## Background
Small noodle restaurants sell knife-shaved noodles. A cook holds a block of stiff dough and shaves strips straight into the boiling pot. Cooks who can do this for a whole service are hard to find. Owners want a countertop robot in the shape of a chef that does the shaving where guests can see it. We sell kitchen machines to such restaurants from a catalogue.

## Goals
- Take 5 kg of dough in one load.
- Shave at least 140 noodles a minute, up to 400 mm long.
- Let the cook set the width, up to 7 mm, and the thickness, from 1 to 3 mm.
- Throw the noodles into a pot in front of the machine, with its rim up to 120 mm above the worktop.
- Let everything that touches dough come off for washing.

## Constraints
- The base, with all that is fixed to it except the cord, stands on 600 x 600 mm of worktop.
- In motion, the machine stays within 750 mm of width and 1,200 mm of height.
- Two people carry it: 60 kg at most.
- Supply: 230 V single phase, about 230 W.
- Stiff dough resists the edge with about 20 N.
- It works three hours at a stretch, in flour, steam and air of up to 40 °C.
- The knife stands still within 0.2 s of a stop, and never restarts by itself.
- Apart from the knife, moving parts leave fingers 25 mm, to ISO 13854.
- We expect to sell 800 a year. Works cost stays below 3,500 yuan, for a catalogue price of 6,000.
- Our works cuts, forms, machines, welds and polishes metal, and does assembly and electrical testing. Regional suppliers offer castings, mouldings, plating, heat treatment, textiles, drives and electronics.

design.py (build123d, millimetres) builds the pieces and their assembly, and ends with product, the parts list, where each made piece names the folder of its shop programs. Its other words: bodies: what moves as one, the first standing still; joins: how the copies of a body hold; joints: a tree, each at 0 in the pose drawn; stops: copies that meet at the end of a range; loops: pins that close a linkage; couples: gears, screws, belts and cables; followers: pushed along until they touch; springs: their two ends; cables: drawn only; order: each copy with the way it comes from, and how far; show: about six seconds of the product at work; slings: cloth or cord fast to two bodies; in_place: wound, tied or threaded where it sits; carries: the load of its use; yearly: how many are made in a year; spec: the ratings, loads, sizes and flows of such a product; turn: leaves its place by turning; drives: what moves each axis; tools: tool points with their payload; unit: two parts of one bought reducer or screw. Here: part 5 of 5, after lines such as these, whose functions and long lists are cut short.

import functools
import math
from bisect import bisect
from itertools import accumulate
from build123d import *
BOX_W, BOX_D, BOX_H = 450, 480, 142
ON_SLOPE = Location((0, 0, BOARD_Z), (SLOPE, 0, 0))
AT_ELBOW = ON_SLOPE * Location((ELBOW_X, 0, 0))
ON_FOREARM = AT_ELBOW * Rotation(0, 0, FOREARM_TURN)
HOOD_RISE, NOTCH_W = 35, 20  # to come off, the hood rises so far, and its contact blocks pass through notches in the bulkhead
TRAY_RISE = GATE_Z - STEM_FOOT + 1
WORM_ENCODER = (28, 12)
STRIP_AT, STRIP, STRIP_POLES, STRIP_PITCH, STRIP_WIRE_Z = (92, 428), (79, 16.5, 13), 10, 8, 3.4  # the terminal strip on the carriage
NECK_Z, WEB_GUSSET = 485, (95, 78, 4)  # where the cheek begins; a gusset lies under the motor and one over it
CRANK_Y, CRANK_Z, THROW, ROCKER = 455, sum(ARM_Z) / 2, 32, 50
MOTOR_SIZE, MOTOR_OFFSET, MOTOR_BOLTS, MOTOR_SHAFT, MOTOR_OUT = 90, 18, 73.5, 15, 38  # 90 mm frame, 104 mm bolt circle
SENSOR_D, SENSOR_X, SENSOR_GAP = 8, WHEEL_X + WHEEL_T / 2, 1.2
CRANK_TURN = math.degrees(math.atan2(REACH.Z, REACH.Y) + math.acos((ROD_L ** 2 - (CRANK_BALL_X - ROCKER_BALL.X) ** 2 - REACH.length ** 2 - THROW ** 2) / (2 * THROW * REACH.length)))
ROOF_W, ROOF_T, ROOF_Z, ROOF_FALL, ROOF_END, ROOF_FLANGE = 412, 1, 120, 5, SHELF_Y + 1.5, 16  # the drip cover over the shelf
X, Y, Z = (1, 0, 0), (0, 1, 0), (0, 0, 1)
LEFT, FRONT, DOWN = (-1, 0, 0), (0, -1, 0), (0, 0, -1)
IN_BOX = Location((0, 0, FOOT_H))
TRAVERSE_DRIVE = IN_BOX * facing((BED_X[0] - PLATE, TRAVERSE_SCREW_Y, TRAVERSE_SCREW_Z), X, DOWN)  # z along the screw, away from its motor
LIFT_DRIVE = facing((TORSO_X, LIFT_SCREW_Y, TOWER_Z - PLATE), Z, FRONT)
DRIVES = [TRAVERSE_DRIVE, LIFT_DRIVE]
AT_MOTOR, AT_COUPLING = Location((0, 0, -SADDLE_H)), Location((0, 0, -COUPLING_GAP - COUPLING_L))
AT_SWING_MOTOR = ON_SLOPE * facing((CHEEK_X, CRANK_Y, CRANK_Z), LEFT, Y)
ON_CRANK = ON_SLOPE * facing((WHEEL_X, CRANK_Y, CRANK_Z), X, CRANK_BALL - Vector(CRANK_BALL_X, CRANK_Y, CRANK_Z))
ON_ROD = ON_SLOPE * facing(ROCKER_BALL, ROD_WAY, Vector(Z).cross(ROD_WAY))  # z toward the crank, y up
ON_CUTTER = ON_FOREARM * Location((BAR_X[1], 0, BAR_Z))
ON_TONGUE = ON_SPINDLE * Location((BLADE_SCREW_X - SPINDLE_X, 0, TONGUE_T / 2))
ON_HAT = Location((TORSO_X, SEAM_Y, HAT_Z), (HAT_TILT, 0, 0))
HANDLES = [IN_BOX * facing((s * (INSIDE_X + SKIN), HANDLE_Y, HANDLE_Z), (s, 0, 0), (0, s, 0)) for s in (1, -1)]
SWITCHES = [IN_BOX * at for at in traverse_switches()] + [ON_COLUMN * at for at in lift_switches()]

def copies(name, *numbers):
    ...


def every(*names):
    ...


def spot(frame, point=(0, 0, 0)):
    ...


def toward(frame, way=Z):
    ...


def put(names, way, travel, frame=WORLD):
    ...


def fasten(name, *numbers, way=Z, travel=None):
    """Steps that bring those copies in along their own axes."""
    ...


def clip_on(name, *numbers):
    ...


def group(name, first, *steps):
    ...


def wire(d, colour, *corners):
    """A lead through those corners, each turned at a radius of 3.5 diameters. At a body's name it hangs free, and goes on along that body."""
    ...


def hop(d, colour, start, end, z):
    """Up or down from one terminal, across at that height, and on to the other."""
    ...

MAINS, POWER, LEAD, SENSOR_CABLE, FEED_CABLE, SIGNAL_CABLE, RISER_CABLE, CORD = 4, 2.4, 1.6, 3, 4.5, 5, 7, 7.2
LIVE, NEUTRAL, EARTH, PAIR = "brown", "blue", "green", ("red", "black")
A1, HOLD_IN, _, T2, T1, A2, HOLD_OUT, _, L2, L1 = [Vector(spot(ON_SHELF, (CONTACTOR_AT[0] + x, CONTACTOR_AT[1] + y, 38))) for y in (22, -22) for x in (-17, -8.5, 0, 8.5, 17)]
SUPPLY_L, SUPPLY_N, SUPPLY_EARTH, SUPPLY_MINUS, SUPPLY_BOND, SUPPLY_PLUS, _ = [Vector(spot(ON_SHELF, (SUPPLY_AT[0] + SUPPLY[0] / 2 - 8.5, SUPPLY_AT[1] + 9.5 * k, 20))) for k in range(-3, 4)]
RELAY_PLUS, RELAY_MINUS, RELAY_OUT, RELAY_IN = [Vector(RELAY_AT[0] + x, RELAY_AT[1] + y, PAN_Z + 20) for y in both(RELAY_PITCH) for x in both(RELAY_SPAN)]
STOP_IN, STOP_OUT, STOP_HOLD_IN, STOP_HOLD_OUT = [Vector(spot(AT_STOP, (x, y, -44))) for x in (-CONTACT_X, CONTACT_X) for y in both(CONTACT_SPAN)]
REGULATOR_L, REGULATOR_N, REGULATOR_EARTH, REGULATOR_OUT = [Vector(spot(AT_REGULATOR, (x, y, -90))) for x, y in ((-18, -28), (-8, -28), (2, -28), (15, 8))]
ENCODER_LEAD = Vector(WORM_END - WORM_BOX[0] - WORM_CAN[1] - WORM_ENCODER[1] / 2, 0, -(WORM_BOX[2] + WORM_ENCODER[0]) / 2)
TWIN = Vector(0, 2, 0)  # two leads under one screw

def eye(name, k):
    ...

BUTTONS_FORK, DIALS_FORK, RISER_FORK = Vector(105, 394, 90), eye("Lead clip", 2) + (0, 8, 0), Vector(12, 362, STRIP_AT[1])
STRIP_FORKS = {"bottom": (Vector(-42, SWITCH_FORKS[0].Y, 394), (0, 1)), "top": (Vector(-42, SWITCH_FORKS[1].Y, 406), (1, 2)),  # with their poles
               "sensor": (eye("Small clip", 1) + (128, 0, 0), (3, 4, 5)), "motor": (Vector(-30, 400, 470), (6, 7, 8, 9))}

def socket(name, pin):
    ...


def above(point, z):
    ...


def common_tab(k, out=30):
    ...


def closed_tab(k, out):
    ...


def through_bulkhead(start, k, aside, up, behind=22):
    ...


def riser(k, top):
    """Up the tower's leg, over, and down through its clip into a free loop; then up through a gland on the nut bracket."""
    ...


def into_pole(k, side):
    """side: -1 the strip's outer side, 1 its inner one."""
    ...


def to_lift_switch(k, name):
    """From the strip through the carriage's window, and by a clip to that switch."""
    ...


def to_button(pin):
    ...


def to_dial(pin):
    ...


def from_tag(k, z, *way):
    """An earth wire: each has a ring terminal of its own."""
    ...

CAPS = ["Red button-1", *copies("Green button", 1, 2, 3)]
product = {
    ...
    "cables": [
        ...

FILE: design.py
        from_tag(5, 40, (-24, SUPPLY_EARTH.Y - 2, 40), (-24, SUPPLY_EARTH.Y - 2, 62), above(SUPPLY_EARTH - TWIN, 62), SUPPLY_EARTH - TWIN),
        from_tag(6, 50, REGULATOR_EARTH - (0, 30, 0), REGULATOR_EARTH),
        hop(POWER, EARTH, SUPPLY_EARTH + TWIN, SUPPLY_BOND, 70),
        wire(RISER_CABLE, "black", REGULATOR_OUT, REGULATOR_OUT - (0, 38, 0), REGULATOR_OUT - (58, 38, 0), *riser(1, 473), spot(AT_SWING_MOTOR, (-MOTOR_OFFSET - 22, 56, -123))),
        wire(POWER, PAIR[0], SUPPLY_PLUS, above(SUPPLY_PLUS, 78), (30, 308, 78), (130, 308, 78), STOP_IN - (35, 0, 0), STOP_IN),
        wire(POWER, PAIR[0], socket("supply", 0), above(socket("supply", 0), 70), (60, 308, 70), (142, 308, 70), STOP_OUT - (24, 0, 0), STOP_OUT),
        wire(POWER, PAIR[1], SUPPLY_MINUS, above(SUPPLY_MINUS, 62), socket("supply", 1) + (-10, -10, 20), socket("supply", 1) + (0, 0, 20), socket("supply", 1)),
        wire(LEAD, PAIR[0], socket("contactor", 0), above(socket("contactor", 0), STOP_HOLD_IN.Z), STOP_HOLD_IN - (30, 0, 0), STOP_HOLD_IN),
        wire(LEAD, PAIR[0], HOLD_IN, above(HOLD_IN, STOP_HOLD_OUT.Z), STOP_HOLD_OUT - (20, 0, 0), STOP_HOLD_OUT),
        hop(LEAD, PAIR[0], socket("contactor", 1), A1 + TWIN, 98), hop(LEAD, PAIR[0], A1 - TWIN, HOLD_OUT, 93), hop(LEAD, PAIR[1], socket("contactor", 2), A2, 80),
        *[hop(LEAD, colour, socket("relay", k), end, 58) for k, colour, end in zip((0, 1), PAIR, (RELAY_PLUS, RELAY_MINUS))],
        # its loop lets the hood be drawn forward until the drip cover comes out and the plug lies open
        wire(SIGNAL_CABLE, "grey", socket("buttons", 3.5), above(socket("buttons", 3.5), eye("Lead clip", 1).Z), *[eye("Lead clip", 1) + (0, y, 0) for y in (-53, 30)],
             (16, 458, 94), BUTTONS_FORK + (0, 64, 0), BUTTONS_FORK),
        *[to_button(pin) for pin in range(8)],
        wire(SIGNAL_CABLE, "grey", socket("knobs", 2.5), above(socket("knobs", 2.5), DIALS_FORK.Z), DIALS_FORK - (0, 35, 0), DIALS_FORK),
        *[to_dial(pin) for pin in range(6)],
        wire(FEED_CABLE, "black", *through_bulkhead(socket("traverse motor", 2.5), 0, 0, 2.5), *[spot(TRAVERSE_DRIVE * AT_MOTOR, ENCODER_LEAD - (0, 0, out)) for out in (-62, -WORM_ENCODER[0])]),

        wire(FEED_CABLE, "black", socket("lift motor", 3), above(socket("lift motor", 3), 72), (-56, 316, 72), (-56, 350, 80), (-56, 360, 150),
             *[spot(LIFT_DRIVE * AT_MOTOR, ENCODER_LEAD - (0, 0, out)) for out in (45, 0)]),
        wire(LEAD, PAIR[0], *through_bulkhead(socket("traverse switches", 0), 0, 2, -2, 32), *common_tab(0)),
        wire(LEAD, PAIR[1], *through_bulkhead(socket("traverse switches", 1), 0, -3, -0.4, 40), spot(SWITCHES[0], (10, -24, 14)), spot(SWITCHES[0], (36, -24, 14)), *closed_tab(0, 36)),
        wire(LEAD, PAIR[0], *through_bulkhead(socket("traverse switches", 2), 1, -2, 0), spot(SWITCHES[1], (40, -30, 12)), *common_tab(1)),
        wire(LEAD, PAIR[1], *through_bulkhead(socket("traverse switches", 3), 1, 2, -2), *closed_tab(1, 40)),
        wire(RISER_CABLE, "grey", socket("carriage", 4.5), above(socket("carriage", 4.5), 88), (-42, 316, 88), (-42, 365, 88), *riser(2, RISER_FORK.Z), RISER_FORK - (0, 39, 0), RISER_FORK),
        *[wire(LEAD, PAIR[k % 2], "torso", RISER_FORK, into_pole(k, -1)[0] - (0, 14, 0), *into_pole(k, -1)) for k in range(STRIP_POLES)],
        *[wire(LEAD, PAIR[k % 2], "torso", fork, *into_pole(k, 1)) for fork, poles in STRIP_FORKS.values() for k in poles],
        *to_lift_switch(2, "bottom"), *to_lift_switch(3, "top"),
        wire(SENSOR_CABLE, "grey", "torso", STRIP_FORKS["sensor"][0], eye("Small clip", 1) - (20, 0, 0), (-200, 372, NECK_Z - 6), (-248, 372, NECK_Z - 6),
             *[spot(ON_SLOPE, (SENSOR_X, CRANK_Y, z)) for z in (-44, -26.5)]),
        wire(SIGNAL_CABLE, "grey", "torso", STRIP_FORKS["motor"][0], *[spot(AT_SWING_MOTOR, (-MOTOR_OFFSET, MOTOR_SIZE / 2 + out, -190)) for out in (25, 0)]),
    ],
    "order": [
        {"put": ["Chassis-1"]},
        *[put([f"Foot stud-{k}", f"Foot-{k}"], DOWN, 20) for k in (1, 2, 3, 4)],
        *fasten("Earth stud"), *fasten("Earth nut", 1, 2, 3, travel=18), *[step for layer in ((1, 2, 5), (3, 6), (4,)) for step in fasten("Earth tag", *layer, travel=15)],
        *fasten("Earth nut", 4, 5, 6, travel=15), *clip_on("Mains clip", 1, 2),
        *[group(f"{axis} drive", f"{axis.title()} motor-1, {axis.title()} motor shaft-1", put(f"Motor saddle-{k + 1}", Z, 20, DRIVES[k]), *fasten("Worm motor screw", *range(4 * k + 1, 4 * k + 5)),
                put(f"Coupling-{k + 1}", Z, 12, DRIVES[k]), *fasten("Coupling screw", 2 * k + 1, travel=8)) for k, axis in enumerate(("traverse", "lift"))],
        # The blocks of both slides go onto their rods one by one, and find their places there before they are screwed fast.
        group("end bracket", "End bracket-1", *fasten("Traverse bush", 2, way=DOWN, travel=10)),
        group("traverse", "Bed bracket-1", *fasten("Traverse bush", 1, way=DOWN, travel=10), put(copies("Guide rod"), X, 10), put(copies("Buffer", 1, 2), X, 343),
              put(copies("Sled block", 1, 2), X, 200), put(copies("Sled block", 3, 4), X, 140), put(copies("Buffer", 3, 4), X, 20),
              put("Sled-1", Z, 50), put("Traverse screw-1, Traverse nut-1", X, 358), put("@end bracket", X, 60), *fasten("Guide washer", travel=5), *fasten("Guide screw"),
              *fasten("Lead nut screw", 1, 2, 3, 4), put("@traverse drive", LEFT, 20), *fasten("Saddle screw", 1, 2, 3, 4), *fasten("Coupling screw", 2, travel=8)),
        *fasten("Foot nut", 1, 3, 4, travel=30), put("@traverse", Z, 130), *fasten("Bed bolt", travel=60), *fasten("Sled screw"),
        # The electrics are built on the bench, and wired from above while the box is open.
        group("electrics", "Bulkhead-1", *fasten("Board standoff", way=DOWN, travel=12), *fasten("Shelf clinch nut", travel=3), put(copies("Grommet"), Y, 10),
              *[put(f"Travel switch-{k}, Switch lever-{k}", FRONT, 10) for k in (1, 2)], *fasten("Switch screw"), *fasten("Switch nut", 1, 2, 3, 4, travel=6),
              put("Power supply-1", Z, 10), *fasten("Supply screw"), put("Control board-1", Z, 130), *fasten("Control board screw"), put("Contactor-1", Z, 10), *fasten("Contactor screw"),
              *clip_on("Mains clip", 3, 4, 5)),
        *fasten("Shelf post", travel=30), put("@electrics", Z, 140), *fasten("Bulkhead screw"), put("Solid state relay-1", Z, 130), *fasten("Relay screw"),
        # The thrust bearing comes apart: its shaft washer is pressed up to the screw's shoulder on the bench, and then set down on its seat.
        group("lift screw", "Lift screw-1, Lift nut-1", put("Thrust race-1", DOWN, 30)),
        group("column", "Tower top-1", put(copies("Tower leg"), DOWN, 10), put("Deck-1", FRONT, 130), *clip_on("Riser clip"), *clip_on("Lead clip", 1, 2),
              put("Lift bush-1", DOWN, 10), put("Thrust seat-1", Z, 5),
              put("@lift screw", Z, 35), put("@lift drive", DOWN, 270), *fasten("Saddle screw", 5, 6, 7, 8), *fasten("Coupling screw", 4, travel=8)),
        put("@column", Z, 140), *fasten("Tower bolt"), {"put": ["Foot nut-2"], "path": [[0, 0, 25], [0, 60, 0]]},
        put(copies("Pillar"), Z, 270), *fasten("Pillar screw", 1, 2), put(copies("Stop collar"), Z, 340), *fasten("Collar screw", travel=8),
        group("left wall", "Left wall-1", *fasten("Earth tab", 1, travel=5), put("Stop ring-1", X, 5), put("Stop body-1, Stop head-1", X, 25), put("Stop nut-1", LEFT, 25), put("Stop contacts-1", LEFT, 10)),
        group("right wall", "Right wall-1", *fasten("Wall clinch nut", 4, travel=3)),
        group("rear wall", "Rear wall-1", *fasten("Wall clinch nut", 1, 2, 3, 5, 6, travel=3), *fasten("Earth tab", 2, travel=5), put("Speed regulator-1, Speed knob-1", Y, 95),
              *fasten("Regulator screw"), put("Gland-1", Y, 10), put("Gland nut-1", FRONT, 10), put("Fuse holder-1", Y, 35), put("Fuse holder nut-1", FRONT, 35),
              put("Mains switch-1", Y, 20), put("Switch boot-1", FRONT, 20), *[put(f"Potentiometer-{k}, Potentiometer shaft-{k}", FRONT, 25) for k in (1, 2)],
              put(copies("Potentiometer nut", 1, 2), Y, 22), put(copies("Setting knob", 1, 2), Y, 15)),
        put("@left wall", X, 60), put("@right wall", LEFT, 30), *fasten("Side screw"), put("@rear wall", Y, 100), *fasten("Rear screw"), put("Mains plug-1", Z, 50),
        *[put(f"Handle plate-{k}, Handle bail-{k}, Handle grip-{k}", Z, 10, at) for k, at in enumerate(HANDLES, 1)], *fasten("Handle screw"), put("Crumb tray-1", LEFT, BOX_W),
        group("plinth", "Plinth half-1", put("Plinth half-2", LEFT, 10), put("Plinth seal-1", DOWN, 10)), put("@plinth", Z, 470), *fasten("Plinth screw"),
        group("drip cover", "Drip cover-1", *fasten("Drip cover nut", travel=3)),
        {"put": ["@drip cover"], "turn": {"at": spot(IN_BOX, (0, ROOF_END, ROOF_Z - ROOF_FLANGE)), "axis": list(LEFT), "angle": 20}, "path": [[0, -118, 55]]}, *fasten("Drip cover screw"),
        group("carriage", "Lift carriage-1", put("Cheek-1", LEFT, 10), put(copies("Web gusset"), FRONT, 10), put("Web rib-1", Y, 10), *fasten("Arm dowel", travel=8),
              put(copies("Standoff"), Y, 10), *fasten("Standoff screw"),
              *[put(f"Travel switch-{k}, Switch lever-{k}", Y, 10) for k in (3, 4)], *fasten("Lift switch screw"), *fasten("Switch nut", 5, 6, 7, 8, travel=6),
              put("Terminal strip-1", FRONT, 10), *fasten("Strip screw"), *clip_on("Lead clip", 3, 4), *clip_on("Small clip")),
        put(copies("Lift block", 1, 3), Z, 310), put(copies("Lift block", 2, 4), Z, 140), put("@carriage", Z, 410), put("Bridge-1", Z, 60), *fasten("Pillar screw", 3, 4), *fasten("Lift block screw"),
        {"put": ["Nut bracket-1"], "path": [[0, 0, 122], [0, -8, 0], [0, 0, 45], [0, -150, 0]]}, *fasten("Nut bracket screw", travel=160),
        *fasten("Lead nut screw", 5, 6, 7, 8, travel=300), *fasten("Riser gland", travel=300),
        group("swing motor", "Swing motor-1, Swing motor shaft-1", put("Key-1", X, 6, ON_CRANK)),
        {"put": ["@swing motor"], "path": [[MOTOR_OUT + 2, 0, 0], [0, -200, 0]]}, *fasten("Swing motor screw"),
        # Cutter, tray, post, hood and drip cover come off again for service, at any height of the figure and without power.
        group("hood", "Hood-1", *fasten("Earth tab", 3, travel=5), put(copies("Button tag", 1, 2, 3, 4), Z, 5),
              *[put([f"Button barrel-{k}", cap], Z, 25) for k, cap in enumerate(CAPS, 1)], put(copies("Button nut", 1, 2, 3, 4), DOWN, 25), put(copies("Button contacts", 1, 2, 3, 4), DOWN, 10)),
        {"put": ["@hood"], "path": [[0, 0, HOOD_RISE], [0, -BOX_D, 0]]}, *fasten("Front screw"), *fasten("Lid screw"), *fasten("Deck screw with thread lock"),
        group("back", "Torso back-1", put("Air duct-1", LEFT, 20), *fasten("Torso clinch nut", travel=3)), put("@back", Y, 230), *fasten("Torso back screw", 1, 2),
        group("chest", "Torso front-1", put("Neck spigot-1", Z, 10), put("Spigot screw-1", DOWN, 18), put("Neck ring-1", Z, 45), put("Neck ring-2", Z, 20)),
        put("@chest", Z, 450), *fasten("Torso front screw"), *fasten("Torso back screw", 3, 4),
        group("post", "Post foot-1", put("Post-1", Z, 10), put("Post nut-1", X, 10)), put("@post", Z, 90), *fasten("Post screw", travel=90),
        group("arm", "Upper arm-1", put("Pivot seat-1", Z, 5, ON_SLOPE), put("Stroke sensor-1", DOWN, 30, ON_SLOPE), put("Sensor nut-1", DOWN, 30, ON_SLOPE)),
        put("@arm", LEFT, 70), *fasten("Arm screw"),
        group("rod", "Rod-1", *[step for k, way in ((1, DOWN), (2, Z)) for step in (put(f"Rod nut-{k}", way, 20, ON_ROD), put(f"Rod end-{k}, Rod ball-{k}", way, 15, ON_ROD))]),
        group("crank bearing", "Crank housing-1", put("Crank bearing inner ring-1, Crank bearing outer ring-1", LEFT, 10)),
        group("crank", "Eccentric-1", put("@crank bearing", X, 20), put("Crank nut-1", X, 20, ON_CRANK), put("Ball spacer-2", LEFT, 10), put("@rod", LEFT, 30), put("Crank pin-1", LEFT, 40)),
        put("@crank", LEFT, 100), *fasten("Housing screw", travel=70), *fasten("Eccentric screw", travel=45),
        group("board", "Dough board-1", *fasten("Board insert", travel=8)),
        group("tray", "Cradle-1", put("Stem-1", DOWN, 10), put("Gusset-1", DOWN, 10), put("@board", Z, 15, ON_SLOPE), *fasten("Board screw")),
        {"put": ["@tray"], "path": [[0, 0, TRAY_RISE], [200, 0, 0]]}, put("Post bolt-1", X, 50),
        group("bar", "Forearm bar-1", put("Bar core-1", LEFT, 75, ON_FOREARM)),
        group("elbow", "Hub-1", put("Bearing inner ring-1, Bearing outer ring-1", DOWN, 15, AT_ELBOW), put("Inner spacer-1", Z, 70, AT_ELBOW),
              put("Bearing inner ring-2, Bearing outer ring-2", Z, 15, AT_ELBOW), put("Rocker-1", Z, 45, AT_ELBOW), *fasten("Rocker screw"),
              put("@bar", DOWN, 10, AT_ELBOW), *fasten("Bar bolt")),
        {"put": ["@elbow"], "path": [toward(ON_SLOPE, (0, 0, 5)), toward(ON_SLOPE, (0, -90, 0))]},
        put("End spacer-1", Z, 15, AT_ELBOW), put("Pivot shaft-1", Z, 100, AT_ELBOW), *fasten("Pivot washer", travel=5), *fasten("Pivot screw"),
        put("Ball spacer-1", FRONT, 60, ON_FOREARM), put("Rocker pin-1", Z, 45, ON_SLOPE), put("Rocker nut-1", DOWN, 15, ON_SLOPE),
        put("Arm cover-1", LEFT, 80), *fasten("Cover screw"),
        group("jacket", "Jacket front-1", put("Jacket piping-1", FRONT, 10), put("Jacket back left-1, Jacket back right-1", Y, 140), put("Zip-1", Y, 80),
              put("Empty sleeve-1", X, 20), put(copies("Collar"), Z, 60), put("Sleeve inner-1", LEFT, 110), put("Sleeve outer-1", LEFT, 70)),
        {"put": ["@jacket"], "in_place": "opened"}, put(copies("Jacket button"), FRONT, 10), put("Hand-1", X, 180, ON_FOREARM),
        group("oversleeve", "Oversleeve bottom-1", put("Oversleeve top-1", Z, 70, ON_SLOPE), {"put": every("Arm elastic", "Cuff elastic"), "in_place": "threaded"}),
        {"put": ["@oversleeve"], "in_place": "threaded"},
        group("cutter", "Holder-1", put("Spindle bush-1", X, 40, ON_CUTTER), put("Spindle bush-2", X, 12, ON_CUTTER),
              put("Spindle-1", X, 40, ON_CUTTER), put("Spindle pin-1", Y, 22, ON_CUTTER), put("Slot plug-1", Y, 5, ON_CUTTER), put("Blade spring-1", DOWN, 15, ON_CUTTER), put("Spring screw-1", DOWN, 6, ON_CUTTER),
              put("Flinger-1", Z, 25, ON_CUTTER), *fasten("Flinger screw"), put("Thumb screw nut-1", Z, 5, ON_CUTTER), put("Thumb screw-1", Z, 15, ON_CUTTER),
              put("Blade screw-1", DOWN, 18, ON_TONGUE), put("Blade-1", Z, 40, ON_TONGUE), put("Blade nut-1", Z, 10, ON_TONGUE)),
        put("@cutter", X, 35, ON_CUTTER), put("Shank screw-1", Z, 14, ON_CUTTER),
        put("Head-1", Z, 80),
        group("hat", "Hat band-1", put("Hat puff-1", Z, 10, ON_HAT), put("Hat top-1", Z, 10, ON_HAT), put("Hat piping-1", DOWN, 60, ON_HAT)), put("@hat", Z, 110, ON_HAT),
    ],
    "show": [
        {"move": {"lift": 60, "traverse": -105}, "seconds": 1},
        {"move": {"lift": 20}, "seconds": 0.6},
        {"move": {"crank": 1800, "traverse": 55}, "seconds": 2.2, "steady": True},
        {"move": {"lift": 10}, "seconds": 0.2},
        {"move": {"crank": round(3600 - CRANK_TURN), "traverse": -105}, "seconds": 2.1, "steady": True},
        {"move": {"lift": 60}, "seconds": 0.5},
    ],
    "spec": {"grams": 45000, "volts": 230, "watts": 230, "loads": [{"joint": "crank", "newton_metres": 6}]},
}
